**Product:** electric fixed-wing survey drone that takes off and lands vertically

**Who needs it and why**
- Surveyors mapping farms, quarries and roads, often with no runway or launcher.
- Multirotors cover too little ground per battery. Hand-launched aircraft need space and skill, and put the camera at risk on landing.

**Goals**
- Payload: 1 kg, including the camera.
- Take-off mass: 7.5 kg with full payload.
- Flight time: 60 minutes, with 20 % of the battery left.
- Survey speed: no more than 25 m/s, for sharp, overlapping pictures.
- Vertical lift: at least 1.5 times the loaded weight, for gusts.
- Strength: 3 g in turns and gusts.

**Transport and use**
- Span: at most 2.4 m.
- Packed for a van, no item longer than 1.3 m or wider than 0.5 m.
- One operator rigs it and changes the battery without tools.
- It lands on mown grass and flies in light rain. The camera window must be replaceable.

**Must fit**
- The customer's 24 MP camera: 290 g, 12 to 30 V, 5 W.
- Camera body 80 x 60 mm and 46 mm from front to back, with a lens 48 mm across and 28 mm long.
- A 1/4-20 tripod thread in the middle of one 80 mm side, 22.5 mm behind the front face.

**Volume and cost**
- 500 aircraft a year.
- Factory cost aim: 2,500 USD without the camera.
- Processes and suppliers are open.

The designer's answer:

**Weight first, then how to lift it**

An hour in the air calls for a large pack. I take a 6S 22 Ah one: 22.2 V x 22 Ah = 488 Wh, 2.15 kg. With the full payload, the leads and shells of 150 g/L foam, I estimate 9.0 kg. That is over the 7.5 kg asked, so I size everything for the heavier figure: 9.0 x 9.81 = 88 N.

Tilting the lift rotors forward would save one motor. But a propeller that hovers well is too fine for cruise: 147 mm of pitch at 7,000 rpm advances only 17 m/s, below the flying speed I need. It would also add pivots that carry full thrust. I choose four fixed lift rotors and one cruise propeller in the nose, and accept the lift drives as dead weight in cruise.

The wing has 0.59 m² at 2,100 mm span. With a lift coefficient of 0.9 it stalls at √(2 x 88 / (1.225 x 0.59 x 0.9)) = 16.5 m/s, so I cruise near 21. The full 2.4 m span would lower the stall by about 1 m/s, at the price of more foam and more root bending.

**A wing that fits the van**

A half wing in one piece would be 934 mm wide, across a boom 768 mm long over its motors. That breaks the 0.5 m limit. I therefore split the wing just outboard of each boom. The inner panel keeps its boom and packs 413 mm wide; with the propellers turned along the boom it is 1,136 mm long.

Two carbon tubes, 16 and 10 mm, cross the fuselage in bonded sleeves and reach the booms. The outer panels' 14 and 8 mm tubes telescope into them. At the root joint the sleeves only butt, so the tubes inside them carry the bending, and I check the 16 mm one there alone. At 3 g, the lift outboard gives 3 x 39 N x 0.467 m = 55 N m, and 55,000 / 157 mm³ = 350 MPa. Such tube breaks at around 600 MPa. The rear tube helps, but I want a proof load.

Sprung latches hold the panels. Their arms are cranked, so that a pull draws the barb deeper in.

**Rotors and booms**

The booms stand 486 mm from the centre. The 432 mm lift propellers then clear the cruise propeller's tip by 80 mm sideways. The balance point, by estimate 82 mm behind the leading edge, puts 53 % of the weight on the front pair: 23 N each. I estimate 0.56 N m there, against 0.65 rated. Each motor gives 39 N at full thrust. The front pair sets the limit in trim: 78 / 0.53 = 147 N, or 1.67 times the weight.

The boom is a 26 x 20 x 1 mm carbon box. At the inner end of its underside windows, 210 mm from the motor, 39 N gives 8.2 N m and about 22 MPa. Strength allows the windows, which cool the speed controllers and give access to their plugs. Milled aluminium clamps join boom to wing, and spacers through the tube take the screws' squeeze. The motor mounts are die-cast: their hollow and lead trough would mean much milling, 2,000 times a year. The clamps are plain channels, so milling suits them.

**A propeller longer than the legs**

The cruise propeller's radius is 190 mm and its axis sits 93 mm above the ground. Legs long enough to clear it would add about 100 mm of height. I land on two belly pads, and stop the folding blades level. A sensor reads a magnet in the shaft's tail; flats on the shaft and a key on the mount keep blades, magnet and sensor aligned.

**Steering**

Five 17 g servos drive two ailerons, two elevator halves and the rudder. The worst air moment, on an aileron, is 0.11 N m by estimate. The servo is rated 0.12 and stalls at 0.34; so close to the rating, the moment must be measured before release. Servo arm and horn are both 11 mm, so surface angle equals servo angle. The ailerons start 15 mm outside the rear rotors' discs.

**Belly, camera and rain**

The battery lies in the nose between fixed stops, on a polycarbonate tray whose foam webs reach the belly. The cruise controller hangs below, with its fins in an open air channel. The camera stands on four rubber dampers over a screw-in filter, whose glass is 21 mm above the ground. Hatches close with nylon clips, since magnets would upset the compass. Each hatch seat is a gutter with outlets through both flanks, and the belly has drain holes.

**What the price decides**

Five hundred a year is two aircraft each working day. Hand-laid carbon shells would tie up moulds and people, so the shells are steam-moulded foam. The fuselage parts on its centre seam, wing and tail on the chord plane. Slots and pockets must open along the mould's draw; hinge holes are drilled afterwards.

The price also decides the wing section. A symmetric one lets a single injection-moulded rib serve both sides, so four rib tools do the work of eight. It costs some lift, and I accept the higher stall speed. Ribs, horns and servo covers are glass-filled nylon; the springy latches and clips are plain nylon. Side plates and most decks are laser-cut plywood, pads and hatch rims die-cut foam, and the camera bracket bent aluminium. Motors, controllers, servos, propellers, tubes, autopilot and radios are bought.

**Leads and building order**

The power board feeds both wings, the cruise controller, a 6 V servo regulator and the camera, which has its own 1 A fuse. Two separate 5.3 V supplies feed the autopilot's carrier board. Connectors in the panel joints mate as the panels slide home. A boom's harness unplugs in a covered bay under the inner panel.

Boards are screwed to their decks on the bench. The decks slide into the left fuselage half and the right half closes over them. Sleeves and ribs are bonded with the spars in place as a jig. Panels, camera and battery follow, and propellers go on last. A servo comes out with its screwed cover after its lead and ball link are undone.

**Check against the brief**

- Payload 1 kg: included in the 9.0 kg above; the damped mount is to be tested.
- Take-off mass 7.5 kg: **missed**, about 9.0 kg. Before release the shells must change to EPO foam near 30 g/L, which would bring the estimate to 7.4 kg, and the battery must move aft to restore the balance. The 1.6 kg saved lies, by estimate, 150 mm behind the balance point, so the pack must go 1.6 x 150 / 2.15 = about 110 mm aft. There it would run into the camera and cover the power board, so the tray, its stops and the bay behind them have still to be laid out anew. The model has neither the lighter shells nor the moved battery yet. The foam's stiffness must be tested first, and the finished aircraft weighed.
- 60 minutes with 20 % left: to be tested. 17.6 Ah less three minutes of hover at 58 A leaves 14.7 Ah, or 80 minutes at an estimated 11 A. That current assumes only about 7 N of drag, which is hopeful with four stopped rotors. An hour allows 14.7 A, or about 9 N, so the drag of rotors, booms and body must be worked out before the flight test.
- Survey speed up to 25 m/s: about 21 m/s by calculation; to be tested.
- Lift 1.5 times weight: 1.67 by calculation; thrust to be tested.
- 3 g: main spar calculated at the root; the other tubes, the joints and the foam to be proof-loaded.
- Span 2.4 m: met, 2.1 m.
- Packed size: met, with the spars drawn out. The longest item is the fuselage with its motor, 1,168 mm; the widest is the inner panel with boom, 413 mm.
- Rigging and battery change without tools: met, with latches, clips and straps; one operator pushing each panel home against its connectors is still to be tried.
- Grass and rain: **not yet met**, and to be tested after two changes. The controller's fins are only 10 mm above the ground, and the open nose admits spray. The pads must grow until the fins clear mown grass, and the nose needs a baffle; neither is drawn yet.
- Replaceable window: met, it unscrews from below.
- Camera fit and supply: met. The 48 mm lens passes a 49 mm hole, the screw sits 22.5 mm behind the front face, and the pack's 18 to 25.2 V lies within 12 to 30 V.
- 500 a year: the processes suit it; the line's output is to be tested.
- 2,500 USD: not costed; the parts list has to be priced first. Moulded foam and the shared ribs serve it.

One more trade-off remains. The rear rotor discs overlap the wing's trailing edge by up to 51 mm, which costs some lift in hover. One hazard stays open: with only four lift rotors, a motor failure in hover brings the aircraft down. A second rotor at each boom end would cover it, at more weight; the buyer has still to be asked. Either way, the operating manual must keep everyone, the operator included, well clear of it during take-off and landing.

design.py (build123d, millimetres) builds the pieces and their assembly, and ends with product, the parts list, where each made piece names the folder of its shop programs. Its other words: bodies: what moves as one, the first standing still; joins: how the copies of a body hold; joints: a tree, each at 0 in the pose drawn; stops: copies that meet at the end of a range; loops: pins that close a linkage; cables: drawn only; order: each copy with the way it comes from, and how far; show: about six seconds of the product at work; carries: the load of its use; yearly: how many are made in a year; spec: the ratings, loads, sizes and flows of such a product; drives: what moves each axis; tools: tool points with their payload; balances: it walks, flies, swims or balances. Part 1 of 4:

FILE: design.py
"""Electric 4+1 quadplane survey drone of 2100 span.

Airframe sizes: x along the span (+x is the left wing), y aft from the wing's leading edge, z up from the thrust line.
Wing and tail pieces stand on their chord plane. Handed pieces are built for the left side and mirrored.
"""

import math
from bisect import bisect
from functools import cache
from itertools import accumulate

from build123d import *


THRUST_Z = 93  # thrust line above the floor
FAR = 130  # reach of a cut that runs right out of the fuselage
GAP = 0.2  # glue gap round what is let into foam
DRAFT = 0.6  # of deep walls in injection mouldings
SLIDE = 0.1  # a sliding tube is ground this much under its bore
PLAY = 0.3  # round a cut tube, and behind a barb

# ---- Fuselage. Rows: y, half width, half height, fullness (2 an ellipse, 4 a rounded square)
NOSE_Y, TAIL_Y, NOSE_D = -245, 862, 82
HULL = [(NOSE_Y, NOSE_D / 2, NOSE_D / 2, 2), (-230, 50, 51, 2.2), (-205, 62, 63, 2.6), (-165, 77, 76, 3.1), (-105, 91, 86, 3.6),
        (-20, 99, 91, 4), (100, 100, 91, 4), (220, 98, 91, 4), (340, 92, 86, 3.9), (460, 83, 77, 3.6), (600, 68, 63, 3.1),
        (740, 51, 47, 2.5), (TAIL_Y, 35, 34, 2)]
HULL_DRAFT = 1.5
WALL = 5  # foam wall
NOSE_BORE, OUTLET_D = 62, 28  # cooling air in and out
DRAINS_Y, DRAIN_D = (-153, 56, 188, 218, 502, 704), 5  # on the seam, at the lowest place of each bay
# Wing fillet: x, growth of the chord at each end, growth of the thickness
SHOULDER_X = 110
SHOULDER = [(66, 30, 11), (77, 24, 9), (86, 18, 7), (93, 11, 4.5), (99, 5, 2), (105, 1.5, 0.6), (SHOULDER_X, 0, 0)]
KEELS = [(-140, -61), (204, -66), (488, -48), (690, -27)]  # y and top of the floor webs
KEEL_L, PEG_D, PEG_L, PEG_BELOW = 16, 8, 5, 8  # the pegs locate the halves on each other
TAIL_DECK = [(655, 40), (705, 16)]  # front and underside of each step of the solid deck under the fin
# Webs that carry the battery tray straight down to the belly, and the pack's stops; cooling air passes between them
WEBS_Y, WEB_L, WEB_X, STOP_X, STOP_GAP, STOP_H = (-186, -120, -62), 12, 22, 26, (0.5, 2.5), 8

# ---- Hatches: front y, rear y, half width, height of the seat
HATCHES = {"Battery": (-168, 62, 60, 60), "Payload": (202, 470, 56, 60), "Antenna": (510, 626, 40, 45)}
HATCH_R, HATCH_GAP, LEDGE, REAR_LEDGE, LEDGE_T, RIM_T, RIM_W = 22, 0.5, 10, 20, 8, 3, 5
# Outside its rim each seat is a gutter. It takes the rain from the hatch's gap and the clip's well out through both flanks
SCUPPERS_Y, SCUPPER = {"Battery": -60, "Payload": 460, "Antenna": 616}, (6, 4)
HATCH_BEVEL, HATCH_PIVOT, HATCH_SWING = 6, 10, 10  # the front face leans back, so that a hatch swings up about a line above its tongue
TONGUE_W, TONGUE_L, TONGUE_OUT, TONGUE_T, TONGUE_R = 30, 28, 9, 1.5, 6
# Each hatch is held by a nylon clip, since a magnet would upset the compass. Sizes from the top of the hatch's rear edge
CLIP_W, CLIP_T, CLIP_L, CLIP_DEPTH, CLIP_TAB, CLIP_FLANGE = 14, 1.4, 13.5, 22, 2.5, 22
# The clip presses on its keeper and holds the hatch forward on its tongue. Hatch and recess may differ by 1.6 in length: each keeper
# is set to its own hatch as it is glued, and a spare hatch still catches by 1.9
CLIP_BARB, CLIP_BARB_Z, CLIP_PRELOAD, KEEPER_SET = 3.5, (-15, -8), 0.4, 1.6
KEEPER, KEEPER_Z, KEEPER_R, CLIP_WAY = (34, 10, 1.5), -6.5, 2, 16
PINCH_X, PINCH_Y, PINCH_DEPTH = (11, 27), (-28, -6), 7  # two finger pockets, from the rear edge of each hatch
SWITCH_Y, SWITCH_D, SWITCH_Z = 492, 12, (52, 74)  # arming switch, sunk in the top

# ---- Decks, glued in slots of both halves: front y, rear y, half width, top
DECKS = {"battery": (-164, -21, 58, -42), "power": (-8, 64, 56, -74), "camera": (66, 246, 68, -57),
         "avionics": (286, 382, 70, 2), "antenna": (508, 622, 51, 16)}
PLATE_T, PLATE_R, RAIL_GRIP, RAIL_T = 3, 5, 7, 4
SIDE_PLATE_X, TAIL_PLATE_X, LAND = 79, 18, 5  # outer faces of the side plates, and the foam rim round them
PAD_X, PAD_Y, PAD_W, PAD_T, PAD_L, PAD_R = 50, 90, 22, 8, 260, 10  # belly pads

# ---- Lifting surfaces. Stations: x, leading edge y, chord, thickness
SPAN, WING_Z, CHORD, THICK = 2100, 62, 290, 29
EDGE_T = 3  # trailing edges are as thin as foam fills
BOOM_X, BOOM_W, BOOM_H, BOOM_WALL = 486, 20, 26, 1
RIB_H, RIB_T, RIB_RIM = 6, 2, 1.6
ROOT_X = SHOULDER_X + RIB_H  # where the wing comes off
INNER_X = (ROOT_X + RIB_H, BOOM_X - BOOM_W / 2 - RIB_H)
OUTER_X = (BOOM_X + BOOM_W / 2 + RIB_H, SPAN / 2)
INNER = [(x, 0, CHORD, THICK) for x in INNER_X]
OUTER = [(OUTER_X[0], 0, CHORD, THICK), (OUTER_X[1], 0, 260, 20)]
TAIL_Z, STUB_X, TAIL_CHORD, TAIL_THICK = 27, 58, 182, 19
TAIL_ROOT_X = STUB_X + RIB_H
TAIL_X = (TAIL_ROOT_X + RIB_H, 281)
TAIL = [(TAIL_X[0], TAIL_Y - TAIL_CHORD, TAIL_CHORD, TAIL_THICK), (TAIL_X[1], TAIL_Y - 170, 170, 14)]
FIN_TOP = 172
FIN = [(24, TAIL_Y - 192, 192, 20), (FIN_TOP, TAIL_Y - 167, 167, 15)]  # its x is the height
FIN_FOOT = [(49, 660), (29, 870)]  # the sloping foot, let into the fuselage: height, y

# ---- Inside the panels
MAIN_Y, REAR_Y, DUCT_Y, LATCH_Y = 80, 180, 130, 48
MAIN_D, REAR_D = 16, 10  # joiner spars; sleeves are one tube size up, the outer panels' spars one down
TUBE_WALL = 1
SPARS = [(MAIN_Y, MAIN_D), (REAR_Y, REAR_D)]
OUTER_SPAR_X = [(380, 860), (400, 690)]
SKIN, INNER_COVER_Y, OUTER_COVER_Y, OUTER_COVER_END = 4.5, (20, 206), (20, 191), 1020
FRONT_BAY, MIDDLE_BAY = (25, 67), (93, 170)
INNER_CELLS = {FRONT_BAY: [(176, 314), (322, 456)], MIDDLE_BAY: [(128, 232), (240, 346), (374, 456)]}
OUTER_CELLS = {FRONT_BAY: [(562, 708), (716, 860), (868, 1012)], MIDDLE_BAY: [(510, 616), (624, 694), (798, 900), (908, 1012)]}
DUCT_W, DUCT_H, GROOVE_W, GROMMET_T = 26, 12, 6, 1.5
CONNECTOR_BAY = (93, 166)
# Each boom is unplugged in a bay under the inner panel: an XT60 for each motor, and between them one coupling for all signals
BAY_X, BAY_Z, BAY_LAND, BAY_PITCH, BOOM_COUPLING = 415, -11.5, 4, 28, (22, 10, 8)
# The pitots stand in free air: outboard of the rotors' wash, and a third of the chord ahead of the wing
PITOT_X, PITOT_REACH, PITOT_D, PROBE_D, PITOT_LEAD_Y, PITOT_LEAD_H = 880, 90, 10, 4, 110, 4
PITOT_BOSS_D, PITOT_BOSS_Y = 14, (-2, 18)  # moulded on the wing's nose
TAIL_SPAR_Y, TAIL_SPAR_D, TAIL_SPAR_END, TAIL_LATCH_Y = 722, 6, 240, 742
TAIL_PIN_Y, TAIL_PIN_D, TAIL_PIN_END = 790, 4, 100
FIN_SPAR_Y, FIN_SPAR_Z, STRIP_T = 706, (0, 140), 4
LATCH_W, LATCH_T, LATCH_ARM, LATCH_FOOT, LATCH_NOSE, BARB, CATCH_H = 10, 3, 42, 16, 5, 1.5, 8
LATCH_CRANK, LATCH_DROP = 13, 4  # behind the ribs the arm drops below the barb, so that a pull on the panel draws the barb deeper in
BUTTON_X, BUTTON_Z, FINGER = (17, 27), -9, 5  # room for a finger all round the button
LATCH_FLOOR = -CATCH_H / 2 - LATCH_DROP

# ---- Control surfaces
AILERON_Y, AILERON_X, AILERON_HINGES, AILERON_HORN = 215, (640, 1020), (670, 840, 985), 775  # it begins 15 outside the rear rotor's disc
ELEVATOR_Y, ELEVATOR_X, ELEVATOR_HINGES, ELEVATOR_HORN = 812, (82, TAIL_X[1]), (125, 255), 216
RUDDER_Y, RUDDER_X, RUDDER_HINGES, RUDDER_HORN = 812, (43, FIN_TOP), (60, 152), 120
AILERON_RANGE, ELEVATOR_RANGE, RUDDER_RANGE = [-28, 22], [-20, 28], [-25, 25]
HINGE_GAP, HINGE_PEG_D, HINGE_PEG_L, KNUCKLE_D, KNUCKLE_W = 0.8, 3, 20, 4, 5
# Linkage, from the hinge line and the horn's plane: a parallelogram of servo arm, pushrod and horn
SERVO_Y, SERVO_Z, LEVER, LEVER_T, LEAD_Y = -64, -3, 11, 2, -48
# M2 rod. Its ball links screw in or out to centre the surface; their nylon grips the thread as a locknut's does
ROD_D, ROD_PITCH, ROD_THREAD, ROD_ENGAGED, ROD_X, STUD_HOLE = 2, 0.4, 10, 6, 4.5, 2.1
BALL_D, STUD_L, LINK_D, LINK_L, LINK_THREAD = 4, 5.5, 6.4, 14, 9
COUPLING, COUPLING_X = (24, 10, 4), -56  # the servo's own plug, in an open recess beside its cover
HORN_SEAT, HORN_Y, HORN_FLANGE_W, HORN_FLANGE_T = -4, (5, 21), 12, 1.5
SERVO_L, SERVO_W, SERVO_UP, SERVO_DOWN, SERVO_AXIS, SERVO_BOSS = 29, 13, 6, 20, 6.5, 3.5  # 17 g case
EARS_L, EARS_PITCH, EAR_T, SPLINE_D, SERVO_X = 40, 35, 2, 5, -13
COVER_X, COVER_Y, COVER_T, COVER_LAP, POST_T, PILOT_D = (-37, 19), (-82, -30), 1.5, 3, 4.5, 1.7
FRAME_T, BOSS_D, BOSS_H, BOSS_INSET, COVER_HOLE = 2, 5, 5.5, 5.7, 2.4
COVER_Z = SERVO_Z - SERVO_W / 2
FAIRING_X, FAIRING_Z = (-7, 10), -20
LINKAGE_X = (FAIRING_X[0] + COVER_T, FAIRING_X[1] - COVER_T)

# ---- Booms and lift drives
LIFT_Y, MOTOR_Z, MOTOR_D = (-249, 455), 56, 64
MOUNT_D, MOUNT_STEP, MOUNT_L = 36, 34, 38  # pad under the motor; step and tube end from the motor's axis
MOUNT_PAD_T, MOUNT_RIM, NECK_ROOT, STEP_R, CAST_R = 3, 1.5, (10, 14), 2, 0.8
CAST_DRAFT = dict(body=1.5, spigot=1, trough=2, hollow=5)
SPIGOT_L, SPIGOT_LEAD, SPIGOT_BOLT, TROUGH_X, TROUGH_W, TROUGH_Z = 26, 0.6, 13, 19, 12, -10  # the phase leads run through the trough into the tube
BOOM_WINDOW, BOOM_WINDOW_W, BULLET_X, ESC_X = (70, 157), 15, 85, 130  # under the boom, from the motor's axis
PLUG_WINDOW = (166, 210)  # for the controller's supply and signal connectors
BULLET_D, BULLET_L = 5, 24  # a mated pair of bullet connectors in their sleeves
BOOM_Y = (LIFT_Y[0] + MOUNT_L, LIFT_Y[1] - MOUNT_L)
CLAMP_L, CLAMP_WEB, CLAMP_FLANGE, CLAMP_SLIT, CLAMP_PITCH, CLAMP_R = 40, 3, 2, 1, 29, 1.5
M3_WASHER = (3.2, 7, 0.5)  # ISO 7089
M3_CLEAR, M3_SINK, SPACER_D, SPACER_L, SPACER_HOLE = 3.4, 6.8, 5, BOOM_W, 5.1
MOTOR_PCD, STATOR_D, TEETH, POLES, SHAFT_D = 25, 56, 12, 14, 6  # four M3 on a 25 circle
# The lift drives carry 9.0 kg: the aircraft in this foam, its leads and the whole payload; in EPO that is 7.4 kg. In hover each front rotor
# then gives 23 N with 0.56 of its rated 0.65 N m; its full 39 N is 1.7 times that
LIFT_THRUST, LIFT_RATED, LIFT_PEAK = 39, 0.65, 0.95
LIFT_MOTOR = dict(height=27, stack=12, cap_d=46, cap_h=5)
CRUISE_MOTOR = dict(height=30, stack=12, cap_d=30, cap_h=3)
LIFT_ESC, CRUISE_ESC, CRUISE_ESC_Y, ESC_PITCH, ESC_THREAD = (48, 14, 22), (36, 68, 28), -89, 36, 9
# The cruise controller hangs on spacers through the belly. Its fins stand in an open channel, in the propeller's wash
ESC_SPACER, FIN_H, CHANNEL_W, CHANNEL_Y = (8, 10), 6, 42, (-175, -50, 6)  # the channel's mouth, the start of its ramp, and its end
CRUISE_ESC_Z = DECKS["battery"][3] - PLATE_T - ESC_SPACER[1]
CHANNEL_Z = CRUISE_ESC_Z - CRUISE_ESC[2] + FIN_H
# Propellers. Blade rows: radius, chord, thickness
LIFT_BLADE = [(26, 20, 5), (48, 31, 4), (76, 38, 3.5), (108, 36, 3), (140, 30, 2.5), (172, 24, 2), (198, 17, 1.5), (216, 8, 1)]
BLADE_RISE = 9
LIFT_PITCH, PROP_HUB_D, PROP_HUB_H, PROP_SCREWS, PROP_PILOT = 147, 26, 6, 12, 4  # 17 x 5.8 in; two M3, 12 apart
CRUISE_BLADE = [(58, 13, 5), (78, 21, 4), (102, 26, 3.5), (128, 24, 3), (152, 20, 2.5), (173, 15, 2), (190, 7, 1)]
CRUISE_PITCH, YOKE_R, YOKE_T, YOKE_W, SHANK_W, SHANK_T, FOLD = 254, 32, 14, 11, 7, 6, 52  # 15 x 10 in, folding
PARKED = 60
NOSE_MOUNT_H, NOSE_MOUNT_T, NOSE_SPIGOT = 6, 2.5, 14
NOSE_KEY, NOSE_SLOT_W = (4, 2.5), 10  # on the spigot; the slots pass the air from the ring of holes
# The blades reach below the belly unless they stop level. A sensor reads their angle from a magnet in the shaft's rear end. Two flats clock
# the yoke on the shaft, a slot the magnet, and a key the sensor's mount in the nose; either way round, the blades park level
DOG_D, DOG_FLATS, DOG_H, DOG_PLAY = 12, 9, 3, 0.1
MAGNET, MAGNET_Z, MAGNET_SLOT, SENSOR, SENSOR_PITCH, SENSOR_Z = (6, 3, 3), -0.5, 1, (28, 10, 1.6), 22, 6

# ---- Battery, payload and avionics
# They balance the aircraft 82 behind the leading edge: 8 % of the mean chord ahead of its neutral point at 105, with 53 % on the front rotors
BATTERY, BATTERY_Y, STRAPS_Y, STRAP_W, STRAP_T = (76, 195, 66), -121, (-146, -40), 20, 1.5
TRAY_PRONGS, CUSHION, LOOP_H, LOOP_LEG = ((15, 38), -200), (22, 176, 4), 16, 50
CAMERA, CAMERA_Y, LENS_D, LENS_L, WINDOW_D = (80, 60, 46), 110, 48, 28, 60
# The pane is a screw-in filter, M58 x 0.75. It lies 21 above the ground, in a square well whose corners admit the fingers that change it
FILTER_M, FILTER_PITCH, FILTER_THREAD, FILTER_D, FILTER_BORE, FILTER_H = 58, 0.75, 2.5, 60, 52, 5
PANE_D, PANE_T, PANE_Z, WELL_D, HOLDER_D, HOLDER_Z = 56, 2, -72, 72, 78, (-69, -66)
CARD_HOLDER = (22, 22, 5)  # the camera's card is changed here, under the front ledge of the payload hatch
BRACKET, BRACKET_T, BRACKET_H, TRIPOD_Z, TRIPOD_D = (116, 68), 1.5, 36, 24, 6.35  # 1/4-20 UNC camera screw
BRACKET_R, TRIPOD_HOLE = 3, 7.5
DAMPERS, DAMPER_D, DAMPER_H, DAMPER_HOLE = (100, 40), 16, 18, 6
POWER_BOARD, POWER_Y, POWER_HOLES = (92, 68), 28, (82, 58)
CARRIER, CARRIER_Y, CARRIER_HOLES = (90, 90), 334, (81, 81)
BOARD_T, BOARD_R = 1.6, 3
OUTLETS = {"left wing": (33, 0), "right wing": (-33, 0), "cruise": (-19, 0), "regulator": (19, 0)}  # XT60 on the power board
BATTERY_PADS, POWER_PORTS, CAMERA_PORT = [(6, -26), (-6, -26)], [(14, 28), (-14, 28)], (0, 28)
AUTOPILOT, AUTOPILOT_Y, AUTOPILOT_HOLES, AUTOPILOT_LIFT = (38, 38, 22), -13, 30, 5
PORTS = {"power 1": (20, -40), "power 2": (-20, -40), "backup": (-27, 21), "gnss": (-9, 21), "rtk": (9, 21), "radio": (27, 21),
         "receiver": (-38, 5), "right pitot": (-38, -9), "radar": (-38, -23), "switch": (38, 5), "left pitot": (38, -9), "camera": (38, -23)}
SERVO_RAIL_Y, PIN_PITCH, PIN_H, PORT_H = 33, 2.54, 8.5, 4.25  # servo header, and the height of a JST GH socket
CHANNELS = ["cruise", "front right rotor", "rear right rotor", "right aileron", "right elevator", "rudder", "left elevator",
            "left aileron", "rear left rotor", "front left rotor", "feed 1", "feed 2"]
RADAR, RADAR_Y, REGULATOR, BACKUP = (40, 28, 16), 172, (50, 26, 14), (40, 32, 12)
RADIO, RECEIVER, GNSS_D, GNSS_Y, RTK, RTK_Y = (14, 50, 22), (14, 40, 10), 46, 546, (36, 36, 12), 596
BATTERY_PLUG_Y = STRAPS_Y[1]  # the XT90 lies on the rear strap, on loose leads, in the middle of the opening
DSUB_PITCH, DSUB_BACK, DSUB_CUT, DSUB_BOSS = 63.5, (57.7, 10.7), (58.4, 11.4), (6, 5)  # D-sub 21WA4 in a size C shell, IEC 60807
SERVO_PLUG, BOOM_PLUG, PLUG_FLANGE = (12, 6, 8), (20, 6, 8), (3, 2)
XT60, XT90 = (8, 16, 8), (10, 21, 20)  # plug bodies
XT60_PITCH, XT90_PITCH, XT60_HOLE, WIRE_HOLE = 7.2, 11, 4.5, 4.4
MODULES_AT, RADIO_X = (SIDE_PLATE_X - PLATE_T, -22, 33), 55  # regulator on the left side plate, backup sensors on the right one
BATTERY_ENDS, BATTERY_Z = (BATTERY_Y - BATTERY[1] / 2, BATTERY_Y + BATTERY[1] / 2), DECKS["battery"][3] + CUSHION[2]


# ======== Forms that several pieces are cut from

def slab(x, y, z, mode=Mode.ADD):
    """A block between two limits on each axis."""
    with Locations([(sum(x) / 2, sum(y) / 2, sum(z) / 2)]):
        return Box(abs(x[1] - x[0]), abs(y[1] - y[0]), abs(z[1] - z[0]), mode=mode)


def drafted(x, y, z, mode=Mode.ADD):
    """A block that narrows upward by the draft."""
    with BuildSketch(Plane.XY.offset(z[0])) as foot:
        with Locations((sum(x) / 2, sum(y) / 2)):
            Rectangle(x[1] - x[0], y[1] - y[0])
    return extrude(foot.sketch, z[1] - z[0], taper=DRAFT, mode=mode)


def about(middle, size):
    return middle - size / 2, middle + size / 2


def rod_along_x(x, y, z, d, mode=Mode.ADD):
    with Locations([(sum(x) / 2, y, z)]):
        return Cylinder(d / 2, x[1] - x[0], rotation=(0, 90, 0), mode=mode)


def post(x, y, z, d, mode=Mode.ADD):
    with Locations([(x, y, sum(z) / 2)]):
        return Cylinder(d / 2, z[1] - z[0], mode=mode)


def mirrored(piece):
    with BuildPart() as other:
        add(piece)
        mirror(about=Plane.YZ, mode=Mode.REPLACE)
    return other.part


def drilled(blank, holes):
    """holes: where each starts, its direction, diameter and depth."""
    with BuildPart() as piece:
        add(blank)
        for start, way, d, depth in holes:
            with Locations(Plane(start, z_dir=way)):
                Cylinder(d / 2, depth, align=(Align.CENTER, Align.CENTER, Align.MIN), mode=Mode.SUBTRACT)
    return piece.part


def hull_row(y):
    """Half width, half height and fullness at y, on curves through the rows that never overshoot them."""
    rates = [[(v - u) / (b[0] - a[0]) for u, v in zip(a, b)] for a, b in zip(HULL, HULL[1:])]
    slopes = [rates[0], *([2 * p * q / (p + q) if p * q > 0 else 0 for p, q in zip(a, b)] for a, b in zip(rates, rates[1:])), rates[-1]]
    k = min(max(bisect([row[0] for row in HULL], y) - 1, 0), len(HULL) - 2)
    step = HULL[k + 1][0] - HULL[k][0]
    t = (y - HULL[k][0]) / step
    return [(1 + 2 * t) * (1 - t) ** 2 * a + t * (1 - t) ** 2 * step * p + t * t * (3 - 2 * t) * b + t * t * (t - 1) * step * q
            for a, b, p, q in zip(HULL[k], HULL[k + 1], slopes[k], slopes[k + 1])][1:]


def hull_section(y, wall, seam):
    """A rounded square of two splines that meet at x = seam and lean in from there by the draft."""
    (w, h, n), (w1, h1, _) = hull_row(y), hull_row(y + 1)
    w, h = w - wall * math.hypot(1, w1 - w), h - wall * math.hypot(1, h1 - h)
    edges = []
    for reach in (w - seam, -w - seam):
        lean, turns = math.tan(math.radians(HULL_DRAFT)) * abs(reach), [k * math.pi / 400 for k in range(401)]
        rise = [math.sin(t) ** (2 / n) if 0 < k < 400 else 0 for k, t in enumerate(turns)]
        fine = [Vector(seam + reach * r, y, (h - lean * r) * math.copysign(abs(math.cos(t)) ** (2 / n), math.cos(t))) for t, r in zip(turns, rise)]
        run = [0, *accumulate((b - a).length for a, b in zip(fine, fine[1:]))]
        spots = [(bisect(run, s := run[-1] * k / 12) - 1, s) for k in range(1, 12)]
        points = [fine[0], *(fine[i] + (fine[i + 1] - fine[i]) * ((s - run[i]) / (run[i + 1] - run[i])) for i, s in spots), fine[-1]]
        ways = [Vector(way * reach, 0, -lean).normalized() * (run[-1] / 12) for way in (1, -1)]
        edges.append(Edge.make_spline(points, ways, parameters=list(range(13)), scale=False))
    return Wire(edges)


@cache
def hull(wall=0, seam=0):
    """The fuselage's skin, or the room a wall inside it. Sections lie closer together at the nose."""
    front, rear = NOSE_Y + (NOSE_SPIGOT if wall else 0), TAIL_Y - wall
    return Solid.make_loft([hull_section(front + (rear - front) * (0.2 * k / 24 + 0.8 * (k / 24) ** 2), wall, seam) for k in range(25)])


def station(stations, x):
    """Leading edge, chord and thickness at x."""
    root, tip = stations
    return [a + (b - a) * (x - root[0]) / (tip[0] - root[0]) for a, b in zip(root[1:], tip[1:])]


def ordinate(y, edge, chord, thick):
    """Half thickness of the symmetric NACA four-digit aerofoil at y."""
    s = max((y - edge) / chord, 0)
    return 5 * (thick - 0.3 * EDGE_T) * (0.2969 * math.sqrt(s) - 0.126 * s - 0.3516 * s ** 2 + 0.2843 * s ** 3 - 0.1036 * s ** 4) + s * EDGE_T / 2


def aerofoil(plane, edge, chord, thick):
    """The section on a plane whose x runs aft."""
    ys = [(edge + chord * (1 - math.cos(math.pi * k / 24)), math.copysign(1, k)) for k in range(-12, 13)]
    points = [plane.from_local_coords((y, way * ordinate(y, edge, chord, thick))) for y, way in ys]
    return Face(Wire([Edge.make_spline(points, parameters=list(range(25))), Edge.make_line(points[-1], points[0])]))


def aerofoil_part(plane, section, front, rear, inset=0, nose=False):
    """The section between two places on its chord, less a wall; square in front."""
    ys = [front + (rear - front) * (k / 8) ** 1.5 for k in range(9)]
    top, bottom = ([plane.from_local_coords((y, way * (ordinate(y, *section) - inset))) for y in ys] for way in (1, -1))
    tip = plane.from_local_coords((front - ordinate(front, *section), 0))
    start = Edge.make_three_point_arc(bottom[0], tip, top[0]) if nose else Edge.make_line(bottom[0], top[0])
    return Face(Wire([start, Edge.make_spline(top, parameters=list(range(9))), Edge.make_line(top[-1], bottom[-1]),
                      Edge.make_spline(bottom[::-1], parameters=list(range(9)))]))


def panel_skin(stations, grow=0):
    with BuildPart() as skin:
        loft([aerofoil(Plane.YZ.offset(x), edge - grow, chord + 2 * grow, thick + 2 * grow) for x, edge, chord, thick in stations], ruled=True)
    return skin.part


def panel_cells(stations, cells):
    """Lightening cells under the skin."""
    with BuildPart() as hollow:
        for bay, spans in cells.items():
            for span in spans:
                loft([aerofoil_part(Plane.YZ.offset(x), station(stations, x), *bay, SKIN) for x in span], ruled=True)
    return hollow.part


# ======== Fuselage

def hatch_outline(name, z, inset=0, rear_inset=None, lean=0):
    front, rear, half, _ = HATCHES[name]
    front, rear = front + inset + lean, rear - (inset if rear_inset is None else rear_inset)
    with BuildSketch(Plane.XY.offset(z)) as outline:
        with Locations((0, (front + rear) / 2)):
            RectangleRounded(2 * (half - inset), rear - front, HATCH_R - inset)
    return outline.sketch


def clip_origin(name):
    """y and z of the top of a hatch's rear edge."""
    rear = HATCHES[name][1]
    return rear, round(hull_row(rear)[1])


def well_floor(name):
    """The clip stands in a blind well, which is part of the gutter."""
    return min(HATCHES[name][3], clip_origin(name)[1] - CLIP_DEPTH - 1)


def clip_well(name):
    """Its rear wall follows the barb."""
    rear, top = clip_origin(name)
    front, floor, barb = rear - CLIP_L - 1, well_floor(name), rear + CLIP_BARB + KEEPER_SET
    with BuildSketch(Plane.YZ) as profile:
        Polygon((front, floor), (rear + 1, floor), (rear + 1, top + CLIP_BARB_Z[0]), (barb, top + CLIP_BARB_Z[1]), (barb, FAR), (front, FAR), align=None)
    return profile.sketch


def cooling_channel(wall=0):
    """Side view of the channel under the cruise controller, or of its roof."""
    mouth, ramp, end = CHANNEL_Y
    with BuildSketch(Plane.YZ.offset(-1)) as profile:
        Polygon((mouth, -FAR), (end, -FAR), (end, wall - THRUST_Z), (ramp, CHANNEL_Z + wall), (mouth, CHANNEL_Z + wall), align=None)
    return profile.sketch


# Side plates as blocks of (y, z) limits: a head round the sleeve, a bar and a leg; then their windows
FRONT_PLATE = [(about(MAIN_Y, 26), (-40, WING_Z + 13)), ((-50, MAIN_Y), (20, 46)), ((40, MAIN_Y), (-40, 20))]
FRONT_WINDOWS = [((y, y + 14), (27, 39)) for y in (8, 28, 48, 70)] + [((50, 83), (z, z + 13)) for z in (-32, -13, 6)]
REAR_PLATE = [(about(REAR_Y, 20), (16, WING_Z + 10)), ((REAR_Y, 286), (16, 46))]
REAR_WINDOWS = [((y, y + 15), (23, 39)) for y in range(177, 270, 22)]
TAIL_PLATE = [((TAIL_SPAR_Y - 9, 776), (TAIL_Z - 10, TAIL_Z + 8)), ((770, TAIL_PIN_Y + 7), (TAIL_Z - 10, TAIL_Z + 6))]
TAIL_WINDOWS = [((734, 750), (22, 30)), (about(ELEVATOR_Y + LEAD_Y, 16), (22, 31))]


def blocks(limits, plane=Plane.XY, grow=0):
    with BuildSketch(plane) as outline:
        for a, b in limits:
            with Locations((sum(a) / 2, sum(b) / 2)):
                RectangleRounded(a[1] - a[0] + 2 * grow, b[1] - b[0] + 2 * grow, 3 + grow)
    return outline.sketch


@cache
def fuselage_outside():
    """The left half as one solid, with its wing fillet and tailplane stub."""
    with BuildPart() as half:
        add(hull(0, -1))
        loft([aerofoil(Plane((x, 0, WING_Z), (0, 1, 0), (1, 0, 0)), -grow, CHORD + 2 * grow, THICK + thicker) for x, grow, thicker in SHOULDER])
        edge, stub = TAIL[0][1], [(8, 3, 2), (STUB_X, 0, 0)]
        loft([aerofoil(Plane((x, 0, TAIL_Z), (0, 1, 0), (1, 0, 0)), edge - grow, TAIL_CHORD + grow, TAIL_THICK + thicker) for x, grow, thicker in stub], ruled=True)
        slab((0, FAR), (NOSE_Y - 1, TAIL_Y + 1), (-FAR, FAR), Mode.INTERSECT)
        # Seat of the belly pad, and room for the latches' barbs
        slab((PAD_X - PAD_W / 2, FAR), about(PAD_Y, PAD_L + 2 * GAP), (-FAR, PAD_T - THRUST_Z), Mode.SUBTRACT)
        for x, y, z in ((SHOULDER_X, LATCH_Y, WING_Z), (STUB_X, TAIL_LATCH_Y, TAIL_Z)):
            slab((x - LATCH_NOSE - 2, FAR), about(y, LATCH_W + 2), (z - 6, z + 3), Mode.SUBTRACT)
    return half.part


@cache
def fuselage_room():
    """The bays of the left half: the inner hull, less the hatch frames, webs, stops, pad seat, rails and lands."""
    with BuildPart() as room:
        add(hull(WALL, -1))
        slab((0, FAR), (NOSE_Y, TAIL_Y), (-FAR, FAR), Mode.INTERSECT)
        for name, (front, rear, _, seat) in HATCHES.items():
            slab((-1, FAR), (front - 16, rear + WALL), (seat - LEDGE_T, FAR), Mode.SUBTRACT)
            slab((-1, FAR), (rear - REAR_LEDGE, rear + WALL), (well_floor(name) - WALL, FAR), Mode.SUBTRACT)
            slab((-1, FAR), (rear, rear + KEEPER[1] + KEEPER_SET + WALL), (clip_origin(name)[1] + CLIP_BARB_Z[0], FAR), Mode.SUBTRACT)
        slab((-1, FAR), (HATCHES["Payload"][1], HATCHES["Antenna"][0]), (SWITCH_Z[0], FAR), Mode.SUBTRACT)
        for front, underside in TAIL_DECK:
            slab((-1, FAR), (front, TAIL_Y), (underside, FAR), Mode.SUBTRACT)
        slab((-1, FAR), about(FIN_SPAR_Y, 14), (FIN_SPAR_Z[0] - 4, FAR), Mode.SUBTRACT)
        for y, top in KEELS:
            slab((-1, FAR), about(y, KEEL_L), (-FAR, top), Mode.SUBTRACT)
        tray = DECKS["battery"][3] - PLATE_T
        for y in WEBS_Y:
            slab((WEB_X, FAR), about(y, WEB_L), (-FAR, tray), Mode.SUBTRACT)
        slab((STOP_X, FAR), (NOSE_Y, BATTERY_ENDS[0] - STOP_GAP[0]), (-FAR, FAR), Mode.SUBTRACT)
        slab((WEB_X, FAR), about(BATTERY_ENDS[1] + STOP_GAP[1] + WEB_L / 2, WEB_L), (-FAR, BATTERY_Z + STOP_H), Mode.SUBTRACT)
        extrude(cooling_channel(WALL), FAR, mode=Mode.SUBTRACT)
        slab((-1, FAR), about(CAMERA_Y, HOLDER_D + 2 * WALL), (-FAR, HOLDER_Z[1] + PLATE_T), Mode.SUBTRACT)
        slab((PAD_X - PAD_W / 2 - WALL, FAR), about(PAD_Y, PAD_L + 2 * WALL), (-FAR, PAD_T + WALL - THRUST_Z), Mode.SUBTRACT)
        for front, rear, half, top in DECKS.values():
            slab((half - RAIL_GRIP, FAR), (front + 8, rear - 8), (top - PLATE_T - RAIL_T, top + RAIL_T), Mode.SUBTRACT)
        extrude(blocks(FRONT_PLATE + REAR_PLATE, Plane.YZ.offset(SIDE_PLATE_X - 2), LAND), FAR, mode=Mode.SUBTRACT)
    return room.part


@cache
def fuselage_openings():
    """Recesses, slots and windows of the left half. All of them draw toward the centre seam."""
    with BuildPart() as cut:
        for name, (front, rear, half, seat) in HATCHES.items():
            extrude(hatch_outline(name, seat), FAR - seat)
            extrude(hatch_outline(name, seat, LEDGE, REAR_LEDGE), -LEDGE_T - WALL - 1)
            slab(about(0, TONGUE_W + 2), (front - TONGUE_OUT - GAP / 2, front + 2), (seat, seat + RIM_T + TONGUE_T + 0.1))
            keeper, floor, scupper = clip_origin(name)[1] + KEEPER_Z, well_floor(name), about(SCUPPERS_Y[name], SCUPPER[0])
            extrude(clip_well(name), CLIP_WAY / 2)
            slab(about(0, KEEPER[0] + GAP), (rear - 1, rear + KEEPER[1] + KEEPER_SET), (keeper, keeper + KEEPER[2]))
            slab(about(0, CLIP_WAY), (rear, rear + KEEPER[1]), (keeper, FAR))  # room for the finger that presses the clip
            slab((0, half - LEDGE), scupper, (floor, seat + 1))
            slab((0, FAR), scupper, (floor, floor + SCUPPER[1]))
        post(0, SWITCH_Y, (SWITCH_Z[0] - 1, FAR), SWITCH_D)
        for front, rear, half, top in DECKS.values():
            slab((0, half + GAP), (front, rear), (top - PLATE_T, top))
        extrude(blocks(FRONT_PLATE + REAR_PLATE, Plane.YZ, GAP), SIDE_PLATE_X)
        extrude(blocks(TAIL_PLATE + [((730, 790), (0, TAIL_Z))], Plane.YZ, GAP), TAIL_PLATE_X)
        # Sleeves, wing connectors and tail connector
        for y, d in SPARS:
            rod_along_x((SIDE_PLATE_X - 1, FAR), y, WING_Z, d + 2 * TUBE_WALL)
        slab((SIDE_PLATE_X - 20, FAR), CONNECTOR_BAY, about(WING_Z, DUCT_H))
        rod_along_x((0, FAR), TAIL_SPAR_Y, TAIL_Z, TAIL_SPAR_D + 2 * TUBE_WALL)
        rod_along_x((0, FAR), TAIL_PIN_Y, TAIL_Z, TAIL_PIN_D)
        slab((0, FAR), about(ELEVATOR_Y + LEAD_Y, SERVO_PLUG[0] + 1), about(TAIL_Z, SERVO_PLUG[1] + 1))
        # Socket of the fin, with its spar and servo lead
        add(FIN_PLACE * fin_outside(GAP / 2, TAIL_Z + 40))
        post(0, FIN_SPAR_Y, (FIN_SPAR_Z[0], TAIL_Z + 30), TAIL_SPAR_D)
        slab((0, 5), about(RUDDER_Y + LEAD_Y, 10), (TAIL_Z, TAIL_Z + 16))
        # Air inlet and outlet, and the camera's window; the radar looks through the foam
        for y, d in ((NOSE_Y, NOSE_BORE), (TAIL_Y, OUTLET_D)):
            with Locations((0, y, 0)):
                Cylinder(d / 2, 4 * NOSE_SPIGOT, rotation=(90, 0, 0))
        slab(about(0, NOSE_KEY[0] + GAP), about(NOSE_Y, 4 * NOSE_SPIGOT), (0, NOSE_BORE / 2 + NOSE_KEY[1] + GAP))
        post(0, CAMERA_Y, (-FAR, HOLDER_Z[1] + WALL), WELL_D)
        extrude(blocks([(about(0, WELL_D - 2 * WALL), about(CAMERA_Y, WELL_D - 2 * WALL))], Plane.XY.offset(HOLDER_Z[0]), WALL), -FAR)
        post(0, CAMERA_Y, HOLDER_Z, HOLDER_D + 2 * GAP)
        # The cruise controller's channel and window, and the drains
        extrude(cooling_channel(), CHANNEL_W / 2 + 1)
        slab(about(0, CRUISE_ESC[0] + 2 * GAP), about(CRUISE_ESC_Y, CRUISE_ESC[1] + 2 * GAP), (CHANNEL_Z - 1, CRUISE_ESC_Z))
        for y in DRAINS_Y:
            post(0, y, (-FAR, 2 * WALL - hull_row(y)[1]), DRAIN_D)
        slab((0, FAR), (NOSE_Y - FAR, TAIL_Y + FAR), (-FAR, FAR), Mode.INTERSECT)
    return cut.part


def seam_pegs(grow=0):
    """The left half's pegs; grown, the right half's sockets."""
    with BuildPart() as pegs:
        for y, top in KEELS:
            rod_along_x((-PEG_L - grow, 0), y, top - PEG_BELOW, PEG_D + grow)
    return pegs.part


@cache
def fuselage_half():
    # Slots, seats and pockets in foam are drawn without their 2 degrees of draft
    with BuildPart() as half:
        add(fuselage_outside())
        add(fuselage_room(), mode=Mode.SUBTRACT)
        add(fuselage_openings(), mode=Mode.SUBTRACT)
    return half.part


def make_left_fuselage_half():
    with BuildPart() as half:
        add(fuselage_half())
        add(seam_pegs())
    return half.part


def make_right_fuselage_half():
    with BuildPart() as half:
        add(mirrored(fuselage_half()))
        add(seam_pegs(GAP), mode=Mode.SUBTRACT)
    return half.part


def hatch(name):
    front, rear, _, seat = HATCHES[name]
    under, top, pinch = seat + RIM_T, clip_origin(name)[1], [rear + y for y in PINCH_Y]
    with BuildPart() as hollow:
        extrude(hatch_outline(name, seat, LEDGE, REAR_LEDGE + 2), FAR)
        slab(about(0, TONGUE_W + 8), (front, front + TONGUE_L - TONGUE_OUT + 4), (0, 2 * FAR), Mode.SUBTRACT)
        slab(about(0, 2 * PINCH_X[1] + 8), (pinch[0] - 4, rear), (0, 2 * FAR), Mode.SUBTRACT)
        add(hull(WALL), mode=Mode.INTERSECT)
    with BuildPart() as lid:
        lean = (THRUST_Z - under) * math.tan(math.radians(HATCH_BEVEL))
        loft([hatch_outline(name, under, HATCH_GAP), hatch_outline(name, THRUST_Z, HATCH_GAP, lean=lean)], ruled=True)
        add(hull(), mode=Mode.INTERSECT)
        add(hollow.part, mode=Mode.SUBTRACT)
        slab(about(0, TONGUE_W + GAP), (front, front + TONGUE_L - TONGUE_OUT), (seat, under + TONGUE_T), Mode.SUBTRACT)
        for reach, floor in ((CLIP_L, seat), (CLIP_FLANGE + GAP, top - CLIP_T)):
            slab(about(0, CLIP_W + 2 * PLAY), (rear - reach, rear), (floor, FAR), Mode.SUBTRACT)
        pockets = [([way * x for x in PINCH_X][::way], pinch) for way in (1, -1)]
        extrude(blocks(pockets, Plane.XY.offset(round(hull_row(pinch[1])[1]) - PINCH_DEPTH)), FAR, mode=Mode.SUBTRACT)
    return lid.part


def make_battery_hatch():
    return hatch("Battery")


def make_payload_hatch():
    return hatch("Payload")


def make_antenna_hatch():
    return hatch("Antenna")


def hatch_rim(name):
    """An unbroken upstand round the opening: the hatch lies on it, and it keeps the gutter's water out."""
    with BuildPart() as rim:
        extrude(hatch_outline(name, 0, LEDGE - RIM_W, REAR_LEDGE - RIM_W), RIM_T)
        extrude(hatch_outline(name, 0, LEDGE, REAR_LEDGE), RIM_T, mode=Mode.SUBTRACT)
    return rim.part


def make_battery_rim():
    return hatch_rim("Battery")


def make_payload_rim():
    return hatch_rim("Payload")


def make_antenna_rim():
    return hatch_rim("Antenna")


def make_hatch_tongue():
    with BuildPart() as tongue:
        with BuildSketch() as outline:
            Rectangle(TONGUE_W, TONGUE_L, align=(Align.CENTER, Align.MIN))
            fillet(outline.vertices().group_by(Axis.Y)[0], TONGUE_R)
        extrude(amount=TONGUE_T)
    return tongue.part


def make_hatch_clip():
    """A U-spring hung in the hatch by its flange. The barb snaps under the keeper; pushing the tab forward frees it."""
    r, leg = (CLIP_L + CLIP_PRELOAD) / 2, CLIP_PRELOAD
    middle, bend, barb = leg - r, r - CLIP_DEPTH, KEEPER_Z - 0.1
    with BuildPart() as clip:
        with BuildSketch(Plane.YZ) as profile:
            with BuildLine():
                Polyline((-CLIP_L, bend), (-CLIP_L, -CLIP_T), (-CLIP_FLANGE, -CLIP_T), (-CLIP_FLANGE, 0), (CLIP_T - CLIP_L, 0), (CLIP_T - CLIP_L, bend))
                CenterArc((middle, bend), r - CLIP_T, 180, 180)
                Polyline((leg - CLIP_T, bend), (CLIP_BARB - 1.4 * CLIP_T, barb - 1.7 * CLIP_T), (CLIP_BARB - 1.4 * CLIP_T, barb - CLIP_T), (leg - CLIP_T, barb - CLIP_T),
                         (leg - CLIP_T, CLIP_TAB), (leg, CLIP_TAB), (leg, barb), (CLIP_BARB, barb), (CLIP_BARB, CLIP_BARB_Z[1]), (leg, bend))
                CenterArc((middle, bend), r, 180, 180)
            make_face()
            fillet(profile.vertices().group_by(Axis.Y)[-1], 0.5)
        extrude(amount=CLIP_W / 2, both=True)
    return clip.part


def make_hatch_keeper():
    with BuildPart() as keeper:
        with BuildSketch() as outline:
            Rectangle(*KEEPER[:2], align=(Align.CENTER, Align.MIN))
            fillet(outline.vertices().group_by(Axis.Y)[-1], KEEPER_R)
        extrude(amount=KEEPER[2])
    return keeper.part


def make_battery_cushion():
    """It grips the pack, and keeps it 1.8 above the controller's screws."""
    with BuildPart() as cushion:
        with BuildSketch():
            RectangleRounded(CUSHION[1], CUSHION[0], PLATE_R)
        extrude(amount=CUSHION[2])
    return cushion.part


def make_belly_pad():
    with BuildPart() as pad:
        with BuildSketch():
            RectangleRounded(PAD_L, PAD_W, PAD_R)
        extrude(amount=PAD_T)
    return pad.part


def side_plate(outline, windows, holes):
    with BuildPart() as plate:
        extrude(blocks(outline), PLATE_T)
        extrude(blocks(windows), PLATE_T, mode=Mode.SUBTRACT)
        for y, z, d in holes:
            post(y, z, (0, PLATE_T), d + GAP, Mode.SUBTRACT)
    return plate.part


def make_front_side_plate():
    return side_plate(FRONT_PLATE, FRONT_WINDOWS, [(MAIN_Y, WING_Z, MAIN_D + 2 * TUBE_WALL)])


def make_rear_side_plate():
    return side_plate(REAR_PLATE, REAR_WINDOWS, [(REAR_Y, WING_Z, REAR_D + 2 * TUBE_WALL)])


def make_tail_side_plate():
    return side_plate(TAIL_PLATE, TAIL_WINDOWS, [(TAIL_SPAR_Y, TAIL_Z, TAIL_SPAR_D + 2 * TUBE_WALL), (TAIL_PIN_Y, TAIL_Z, TAIL_PIN_D)])


def corners(pitch, y=0):
    return [(i * pitch[0] / 2, y + j * pitch[1] / 2) for j in (-1, 1) for i in (-1, 1)]


def deck(name, windows, holes):
    """windows: x, y, width, length; holes: x, y, diameter."""
    front, rear, half, _ = DECKS[name]
    with BuildPart() as plate:
        with BuildSketch():
            with Locations((0, (front + rear) / 2)):
                RectangleRounded(2 * half, rear - front, PLATE_R)
            for x, y, w, l in windows:
                with Locations((x, y)):
                    RectangleRounded(w, l, min(w / 2 - 0.5, PLATE_R), mode=Mode.SUBTRACT)
            for x, y, d in holes:
                with Locations((x, y)):
                    Circle(d / 2, mode=Mode.SUBTRACT)
        extrude(amount=PLATE_T)
    return plate.part


TRAY_SLOTS = [(way * (BATTERY[0] / 2 + 3), y, 6, STRAP_W + 6) for way in (-1, 1) for y in STRAPS_Y]
TRAY_SCREWS = [(0, y) for y in about(CRUISE_ESC_Y, ESC_PITCH)]


def make_battery_tray():
    """Two prongs reach into the nose; the cruise motor is unplugged between them."""
    (inner, outer), tip = TRAY_PRONGS
    front = DECKS["battery"][0]
    with BuildPart() as tray:
        add(deck("battery", TRAY_SLOTS, [(x, y, M3_CLEAR) for x, y in TRAY_SCREWS]))
        for way in (-1, 1):
            slab((way * inner, way * outer), (tip, front), (0, PLATE_T))
        fillet([e for e in tray.edges().filter_by(Axis.Z) if e.center().Y < front + GAP and abs(e.center().X) < outer + GAP], PLATE_R)
    return tray.part


RADAR_SCREWS = [(x, RADAR_Y) for x in about(0, RADAR[0] - 8)]


def make_camera_plate():
    windows = [(way * x, y, w, l) for way in (-1, 1) for x, y, w, l in ((40, 168, 26, 38), (28, 216, 46, 38))]
    holes = [(0, CAMERA_Y, WINDOW_D), *((x, y, DAMPER_HOLE) for x, y in corners(DAMPERS, CAMERA_Y)), *((x, y, M3_CLEAR) for x, y in RADAR_SCREWS)]
    return deck("camera", windows, holes)


def make_power_plate():
    return deck("power", [(0, POWER_Y - 4, 74, 42)], [(x, y, M3_CLEAR) for x, y in corners(POWER_HOLES, POWER_Y)])


def make_avionics_plate():
    return deck("avionics", [(0, CARRIER_Y, 66, 76)], [(x, y, M3_CLEAR) for x, y in corners(CARRIER_HOLES, CARRIER_Y)])


def make_antenna_plate():
    return deck("antenna", [(x, y, 10, 40) for x in (-34, 34) for y in (GNSS_Y, RTK_Y)], [])


def make_camera_bracket():
    """Damped plate round the lens, with an upright for the camera's tripod screw."""
    back = -CAMERA[1] / 2
    with BuildPart() as bracket:
        with BuildSketch(Plane.YZ) as profile:
            Polygon((back - BRACKET_T, 0), (BRACKET[1] / 2, 0), (BRACKET[1] / 2, BRACKET_T), (back, BRACKET_T), (back, BRACKET_H),
                    (back - BRACKET_T, BRACKET_H), align=None)
            fillet(profile.vertices().sort_by_distance((back - BRACKET_T, 0))[0], 2 * BRACKET_T)
            fillet(profile.vertices().sort_by_distance((back, BRACKET_T))[0], BRACKET_T)
        extrude(amount=BRACKET[0] / 2, both=True)
        fillet(bracket.edges().filter_by(Axis.Z).group_by(Axis.Y)[-1] + bracket.edges().filter_by(Axis.Y).group_by(Axis.Z)[-1], BRACKET_R)
        post(0, 0, (0, BRACKET_T), LENS_D + 1, Mode.SUBTRACT)
        for x, y in corners(DAMPERS):
            post(x, y, (0, BRACKET_T), DAMPER_HOLE, Mode.SUBTRACT)
        with Locations((0, back, TRIPOD_Z)):
            Cylinder(TRIPOD_HOLE / 2, 4 * BRACKET_T, rotation=(90, 0, 0), mode=Mode.SUBTRACT)
    return bracket.part


def motor_screws():
    return [(MOTOR_PCD / 2 * math.cos(a), MOTOR_PCD / 2 * math.sin(a)) for a in map(math.radians, range(45, 360, 90))]


def make_nose_mount():
    """Spoked firewall; its face is z = 0, rim and spigot point aft."""
    with BuildPart() as mount:
        with BuildSketch(Plane.XZ) as profile:
            rim, spigot, t = NOSE_D / 2, NOSE_BORE / 2, NOSE_MOUNT_T
            Polygon((6, 0), (rim - 1, 0), (rim, NOSE_MOUNT_H - 2), (rim, NOSE_MOUNT_H), (rim - t, NOSE_MOUNT_H), (rim - t - 0.2, t), (spigot + 0.1, t),
                    (spigot - 0.2, NOSE_MOUNT_H + NOSE_SPIGOT), (spigot - t + 0.4, NOSE_MOUNT_H + NOSE_SPIGOT), (spigot - t, t), (6, t), align=None)
            fillet([v for v in profile.vertices() if v.Y == t and v.X > spigot - 2 * t], 0.7)
        revolve(axis=Axis.Z)
        with BuildSketch() as vents:
            with PolarLocations(22, 4):
                RectangleRounded(9, 19, 4)
            with PolarLocations(35, 12, 15):
                Circle(1.5)
            with Locations(motor_screws()):
                Circle(M3_CLEAR / 2)
        extrude(vents.sketch, NOSE_MOUNT_T, mode=Mode.SUBTRACT)
        with BuildSketch(Plane.XY.offset(t + 0.8)) as slots:
            with PolarLocations(spigot - t / 2, 4, 45):
                Rectangle(3 * t, NOSE_SLOT_W)
        extrude(slots.sketch, NOSE_MOUNT_H + NOSE_SPIGOT, taper=-DRAFT, mode=Mode.SUBTRACT)
        drafted(about(0, NOSE_KEY[0]), (-spigot - NOSE_KEY[1], 1 - spigot), (t, NOSE_MOUNT_H + NOSE_SPIGOT - 2))
        for x in about(0, SENSOR_PITCH):
            post(x, 0, (0, SENSOR_Z), BOSS_D)
            post(x, 0, (0, SENSOR_Z), PILOT_D, Mode.SUBTRACT)
    return mount.part


def board(size, pitch, holes=()):
    with BuildPart() as bare:
        with BuildSketch():
            RectangleRounded(*size, BOARD_R)
            with Locations(*corners(pitch), *holes):
                Circle(1.6, mode=Mode.SUBTRACT)
        extrude(amount=BOARD_T)
    return bare.part


def outlet_turn(name):
    """The cruise outlet's plus faces forward, toward its switch."""
    return 180 if name == "cruise" else 0


def make_power_board():
    pins = [((x, y, 0), (0, 0, 1), XT60_HOLE, BOARD_T) for x, middle in OUTLETS.values() for y in about(middle, XT60_PITCH)]
    return drilled(board(POWER_BOARD, POWER_HOLES), pins + [((x, y, 0), (0, 0, 1), WIRE_HOLE, BOARD_T) for x, y in BATTERY_PADS])


def make_carrier_board():
    return board(CARRIER, CARRIER_HOLES, corners((AUTOPILOT_HOLES, AUTOPILOT_HOLES), AUTOPILOT_Y))


# ======== Wing and tail

FIN_PLACE = Plane((0, 0, 0), (0, 0, 1), (-1, 0, 0)).location  # its pockets open to the left

ROOT_CATCH, BOOM_CATCH, TAIL_CATCH = SHOULDER_X, BOOM_X + BOOM_W / 2 - BOOM_WALL, STUB_X  # faces that the barbs hook behind


def cut_latch_way(catch, y, covered):
    """Room for the latch's arm and foot, and for a finger on its button."""
    width = about(y, LATCH_W + 2 * GAP)
    slab((catch, catch + LATCH_ARM), width, (LATCH_FLOOR - 1 if covered else -THICK, 1.5), Mode.SUBTRACT)  # its roof stops the arm
    slab((catch + LATCH_ARM, catch + LATCH_ARM + LATCH_FOOT), width, (LATCH_FLOOR if covered else -THICK, CATCH_H / 2), Mode.SUBTRACT)
    slab((catch + BUTTON_X[0] - FINGER, catch + BUTTON_X[1] + FINGER), about(y, LATCH_W + 2 * FINGER), (-THICK, 0), Mode.SUBTRACT)


def coupling_recess(horn, hinge_y):
    return (horn + COUPLING_X - COUPLING[0] / 2 - 2, horn + SERVO_X), about(hinge_y + LEAD_Y, COUPLING[1] + 1)


def cut_servo_bay(horn, hinge_y):
    """A flat seat for the servo's frame, the pocket above it, and the recess for its plug."""
    x, y, seat = [horn + v for v in COVER_X], [hinge_y + v for v in COVER_Y], COVER_Z + FRAME_T
    slab(x, y, (seat, -1))
    slab((x[0] - GAP, x[1] + GAP), (y[0] - GAP, y[1] + GAP), (-THICK, seat), Mode.SUBTRACT)
    slab((x[0] + COVER_LAP, x[1] - COVER_LAP), (y[0] + COVER_LAP, y[1] - COVER_LAP), (-THICK, COVER_Z + SERVO_W + GAP), Mode.SUBTRACT)
    slab([horn + v for v in LINKAGE_X], (y[0] + COVER_LAP, hinge_y), (-THICK, HORN_SEAT - 1), Mode.SUBTRACT)  # pushrod
    slab(*coupling_recess(horn, hinge_y), (-THICK, COUPLING[2] / 2), Mode.SUBTRACT)


BAY = about(BAY_X, COVER_X[1] - COVER_X[0]), about(DUCT_Y, COVER_Y[1] - COVER_Y[0])  # it takes a servo's frame
BAY_PLUG_X, BAY_PLUG_Z = about(BAY_X, 2 * XT60[2] + 6), (DUCT_H - XT60[0]) / 2


def bay_outline(grow):
    return [(low - grow, high + grow) for low, high in BAY]


def cut_plug_bay():
    """A seat for the frame, the opening inside it, and a pad above that the connectors stick to."""
    seat = BAY_Z + FRAME_T
    slab(*bay_outline(BAY_LAND), (BAY_Z, -DUCT_H / 2))
    slab(*bay_outline(GAP), (-THICK, seat), Mode.SUBTRACT)
    slab(*bay_outline(-COVER_LAP), (-THICK, 0), Mode.SUBTRACT)
    slab((BAY_PLUG_X[0], BAY_X), BAY[1], (DUCT_H / 2, -BAY_Z))


def cove_y(stations, hinge_y, x):
    return hinge_y - ordinate(hinge_y, *station(stations, x)) - HINGE_GAP


def cut_cove(stations, hinge_y, span):
    """The cut-out that a control surface swings in."""
    x0, x1 = span[0] - 1, span[1] + 1
    with BuildSketch() as outline:
        Polygon((x0, cove_y(stations, hinge_y, x0)), (x1, cove_y(stations, hinge_y, x1)), (x1, hinge_y + FAR), (x0, hinge_y + FAR), align=None)
    extrude(outline.sketch, THICK, both=True, mode=Mode.SUBTRACT)


def cut_spar_groove(x, y, d):
    rod_along_x(x, y, 0, d, Mode.SUBTRACT)
    slab(x, about(y, d), (-THICK, 0), Mode.SUBTRACT)


def cove_holes(stations, hinge_y, hinges):
    return [((x, y := cove_y(stations, hinge_y, x) + 0.1, 0), (0, -1, 0), HINGE_PEG_D, y - hinge_y + HINGE_PEG_L + 0.5) for x in hinges]


def surface_holes(hinge_y, hinges):
    return [((x, hinge_y + KNUCKLE_D, 0), (0, 1, 0), HINGE_PEG_D, HINGE_PEG_L - KNUCKLE_D + 0.5) for x in hinges]


OUTER_HOLES = cove_holes(OUTER, AILERON_Y, AILERON_HINGES) + [((PITOT_X, PITOT_BOSS_Y[0], 0), (0, 1, 0), PITOT_D, OUTER_COVER_Y[0] - PITOT_BOSS_Y[0])]
AILERON_HOLES = surface_holes(AILERON_Y, AILERON_HINGES)
TAIL_HOLES = cove_holes(TAIL, ELEVATOR_Y, ELEVATOR_HINGES) + [((TAIL_X[0], TAIL_PIN_Y, 0), (1, 0, 0), TAIL_PIN_D + SLIDE, TAIL_PIN_END - TAIL_X[0] + 1)]
ELEVATOR_HOLES = surface_holes(ELEVATOR_Y, ELEVATOR_HINGES)
FIN_HOLES, RUDDER_HOLES = cove_holes(FIN, RUDDER_Y, RUDDER_HINGES), surface_holes(RUDDER_Y, RUDDER_HINGES)


@cache
def inner_wing():
    """The inner panel with its spar cover still on."""
    with BuildPart() as wing:
        add(panel_skin(INNER))
        add(panel_cells(INNER, INNER_CELLS), mode=Mode.SUBTRACT)
        for y, d in SPARS:
            rod_along_x(INNER_X, y, 0, d + 2 * TUBE_WALL, Mode.SUBTRACT)
            for depth, height in ((4.5, 10), (8, 3.6)):  # the first keeps the clamps' nuts in their pockets, the second clears the screws' tips
                slab((INNER_X[1] - depth, INNER_X[1]), about(y, CLAMP_L), about(0, height), Mode.SUBTRACT)
        slab(INNER_X, about(DUCT_Y, DUCT_W), about(0, DUCT_H), Mode.SUBTRACT)
        slab((INNER_X[0], INNER_X[0] + 12), CONNECTOR_BAY, about(0, DUCT_H), Mode.SUBTRACT)
        cut_latch_way(ROOT_CATCH, LATCH_Y, True)
        cut_plug_bay()
    return wing.part


@cache
def outer_wing():
    """The outer panel with its spar cover still on."""
    with BuildPart() as wing:
        add(panel_skin(OUTER))
        add(panel_cells(OUTER, OUTER_CELLS), mode=Mode.SUBTRACT)
        cut_cove(OUTER, AILERON_Y, AILERON_X)
        cut_servo_bay(AILERON_HORN, AILERON_Y)
        for (y, d), (_, end) in zip(SPARS, OUTER_SPAR_X):
            rod_along_x((OUTER_X[0], end), y, 0, d - 2 * TUBE_WALL, Mode.SUBTRACT)
        cells = OUTER_CELLS[MIDDLE_BAY]
        slab((OUTER_X[0], cells[1][0] + 8), about(DUCT_Y, BOOM_PLUG[0] + 2), about(0, BOOM_PLUG[1] + 2), Mode.SUBTRACT)
        slab((cells[1][1] - 8, AILERON_HORN + COUPLING_X), about(AILERON_Y + LEAD_Y, GROOVE_W - 2), about(0, COUPLING[2]), Mode.SUBTRACT)
        slab((cells[1][1] - 8, cells[2][0] + 8), about(PITOT_LEAD_Y, GROOVE_W), (0, PITOT_LEAD_H), Mode.SUBTRACT)
        slab(about(PITOT_X, GROOVE_W), (OUTER_COVER_Y[0], MIDDLE_BAY[0] + 8), (0, PITOT_LEAD_H), Mode.SUBTRACT)
        cut_latch_way(BOOM_CATCH, LATCH_Y, True)
    return wing.part


def parted(wing, x, y, cover):
    """The spar cover is the wing's lower half between two places on the chord; the panel is the rest."""
    with BuildPart() as piece:
        add(wing)
        if cover:
            slab((x[0], x[1] - GAP), (y[0] + GAP, y[1] - GAP), (-THICK, 0), Mode.INTERSECT)
        else:
            slab(x, y, (-THICK, 0), Mode.SUBTRACT)
    return piece.part


def make_left_inner_panel():
    return parted(inner_wing(), (0, BOOM_X), INNER_COVER_Y, False)


def make_left_inner_cover():
    return parted(inner_wing(), (0, BOOM_X), INNER_COVER_Y, True)


def outer_panel_blank():
    """With the pitot's boss, and a trough behind it for the drill to run out in."""
    with BuildPart() as panel:
        add(parted(outer_wing(), (BOOM_X, OUTER_COVER_END), OUTER_COVER_Y, False))
        for y, d, mode in ((PITOT_BOSS_Y, PITOT_BOSS_D, Mode.ADD), ((OUTER_COVER_Y[0], FRONT_BAY[0] + 1), PITOT_D + 2 * GAP, Mode.SUBTRACT)):
            with Locations((PITOT_X, sum(y) / 2, 0)):
                Cylinder(d / 2, y[1] - y[0], rotation=(90, 0, 0), mode=mode)
    return panel.part


def make_left_outer_panel():
    return drilled(outer_panel_blank(), OUTER_HOLES)


def make_left_outer_cover():
    return parted(outer_wing(), (BOOM_X, OUTER_COVER_END), OUTER_COVER_Y, True)


@cache
def tailplane_blank():
    with BuildPart() as tail:
        add(panel_skin(TAIL))
        cut_cove(TAIL, ELEVATOR_Y, ELEVATOR_X)
        cut_servo_bay(ELEVATOR_HORN, ELEVATOR_Y)
        cut_spar_groove((TAIL_X[0], TAIL_SPAR_END), TAIL_SPAR_Y, TAIL_SPAR_D + 2 * TUBE_WALL)
        slab((TAIL_X[0], ELEVATOR_HORN), about(ELEVATOR_Y + LEAD_Y, GROOVE_W - 2), (-THICK, 1.5), Mode.SUBTRACT)
        slab((TAIL_X[0], TAIL_X[0] + 6), about(ELEVATOR_Y + LEAD_Y, SERVO_PLUG[0] + 1), (-THICK, SERVO_PLUG[1] / 2 + 0.5), Mode.SUBTRACT)
        cut_latch_way(TAIL_CATCH, TAIL_LATCH_Y, False)
    return tail.part


def make_left_tailplane():
    return drilled(tailplane_blank(), TAIL_HOLES)


def fin_outside(grow=0, top=FIN_TOP):
    with BuildPart() as fin:
        add(panel_skin(FIN, grow))
        with BuildSketch():
            Polygon(FIN_FOOT[0], (top, FIN_FOOT[0][1]), (top, FIN_FOOT[1][1]), FIN_FOOT[1], align=None)
        extrude(amount=THICK, both=True, mode=Mode.INTERSECT)
    return fin.part


def fin_blank():
    with BuildPart() as fin:
        add(fin_outside())
        cut_cove(FIN, RUDDER_Y, RUDDER_X)
        cut_servo_bay(RUDDER_HORN, RUDDER_Y)
        cut_spar_groove(FIN_SPAR_Z, FIN_SPAR_Y, TAIL_SPAR_D)
        slab((0, RUDDER_HORN), about(RUDDER_Y + LEAD_Y, GROOVE_W - 2), (-THICK, 1.5), Mode.SUBTRACT)
    return fin.part


def make_fin():
    return drilled(fin_blank(), FIN_HOLES)
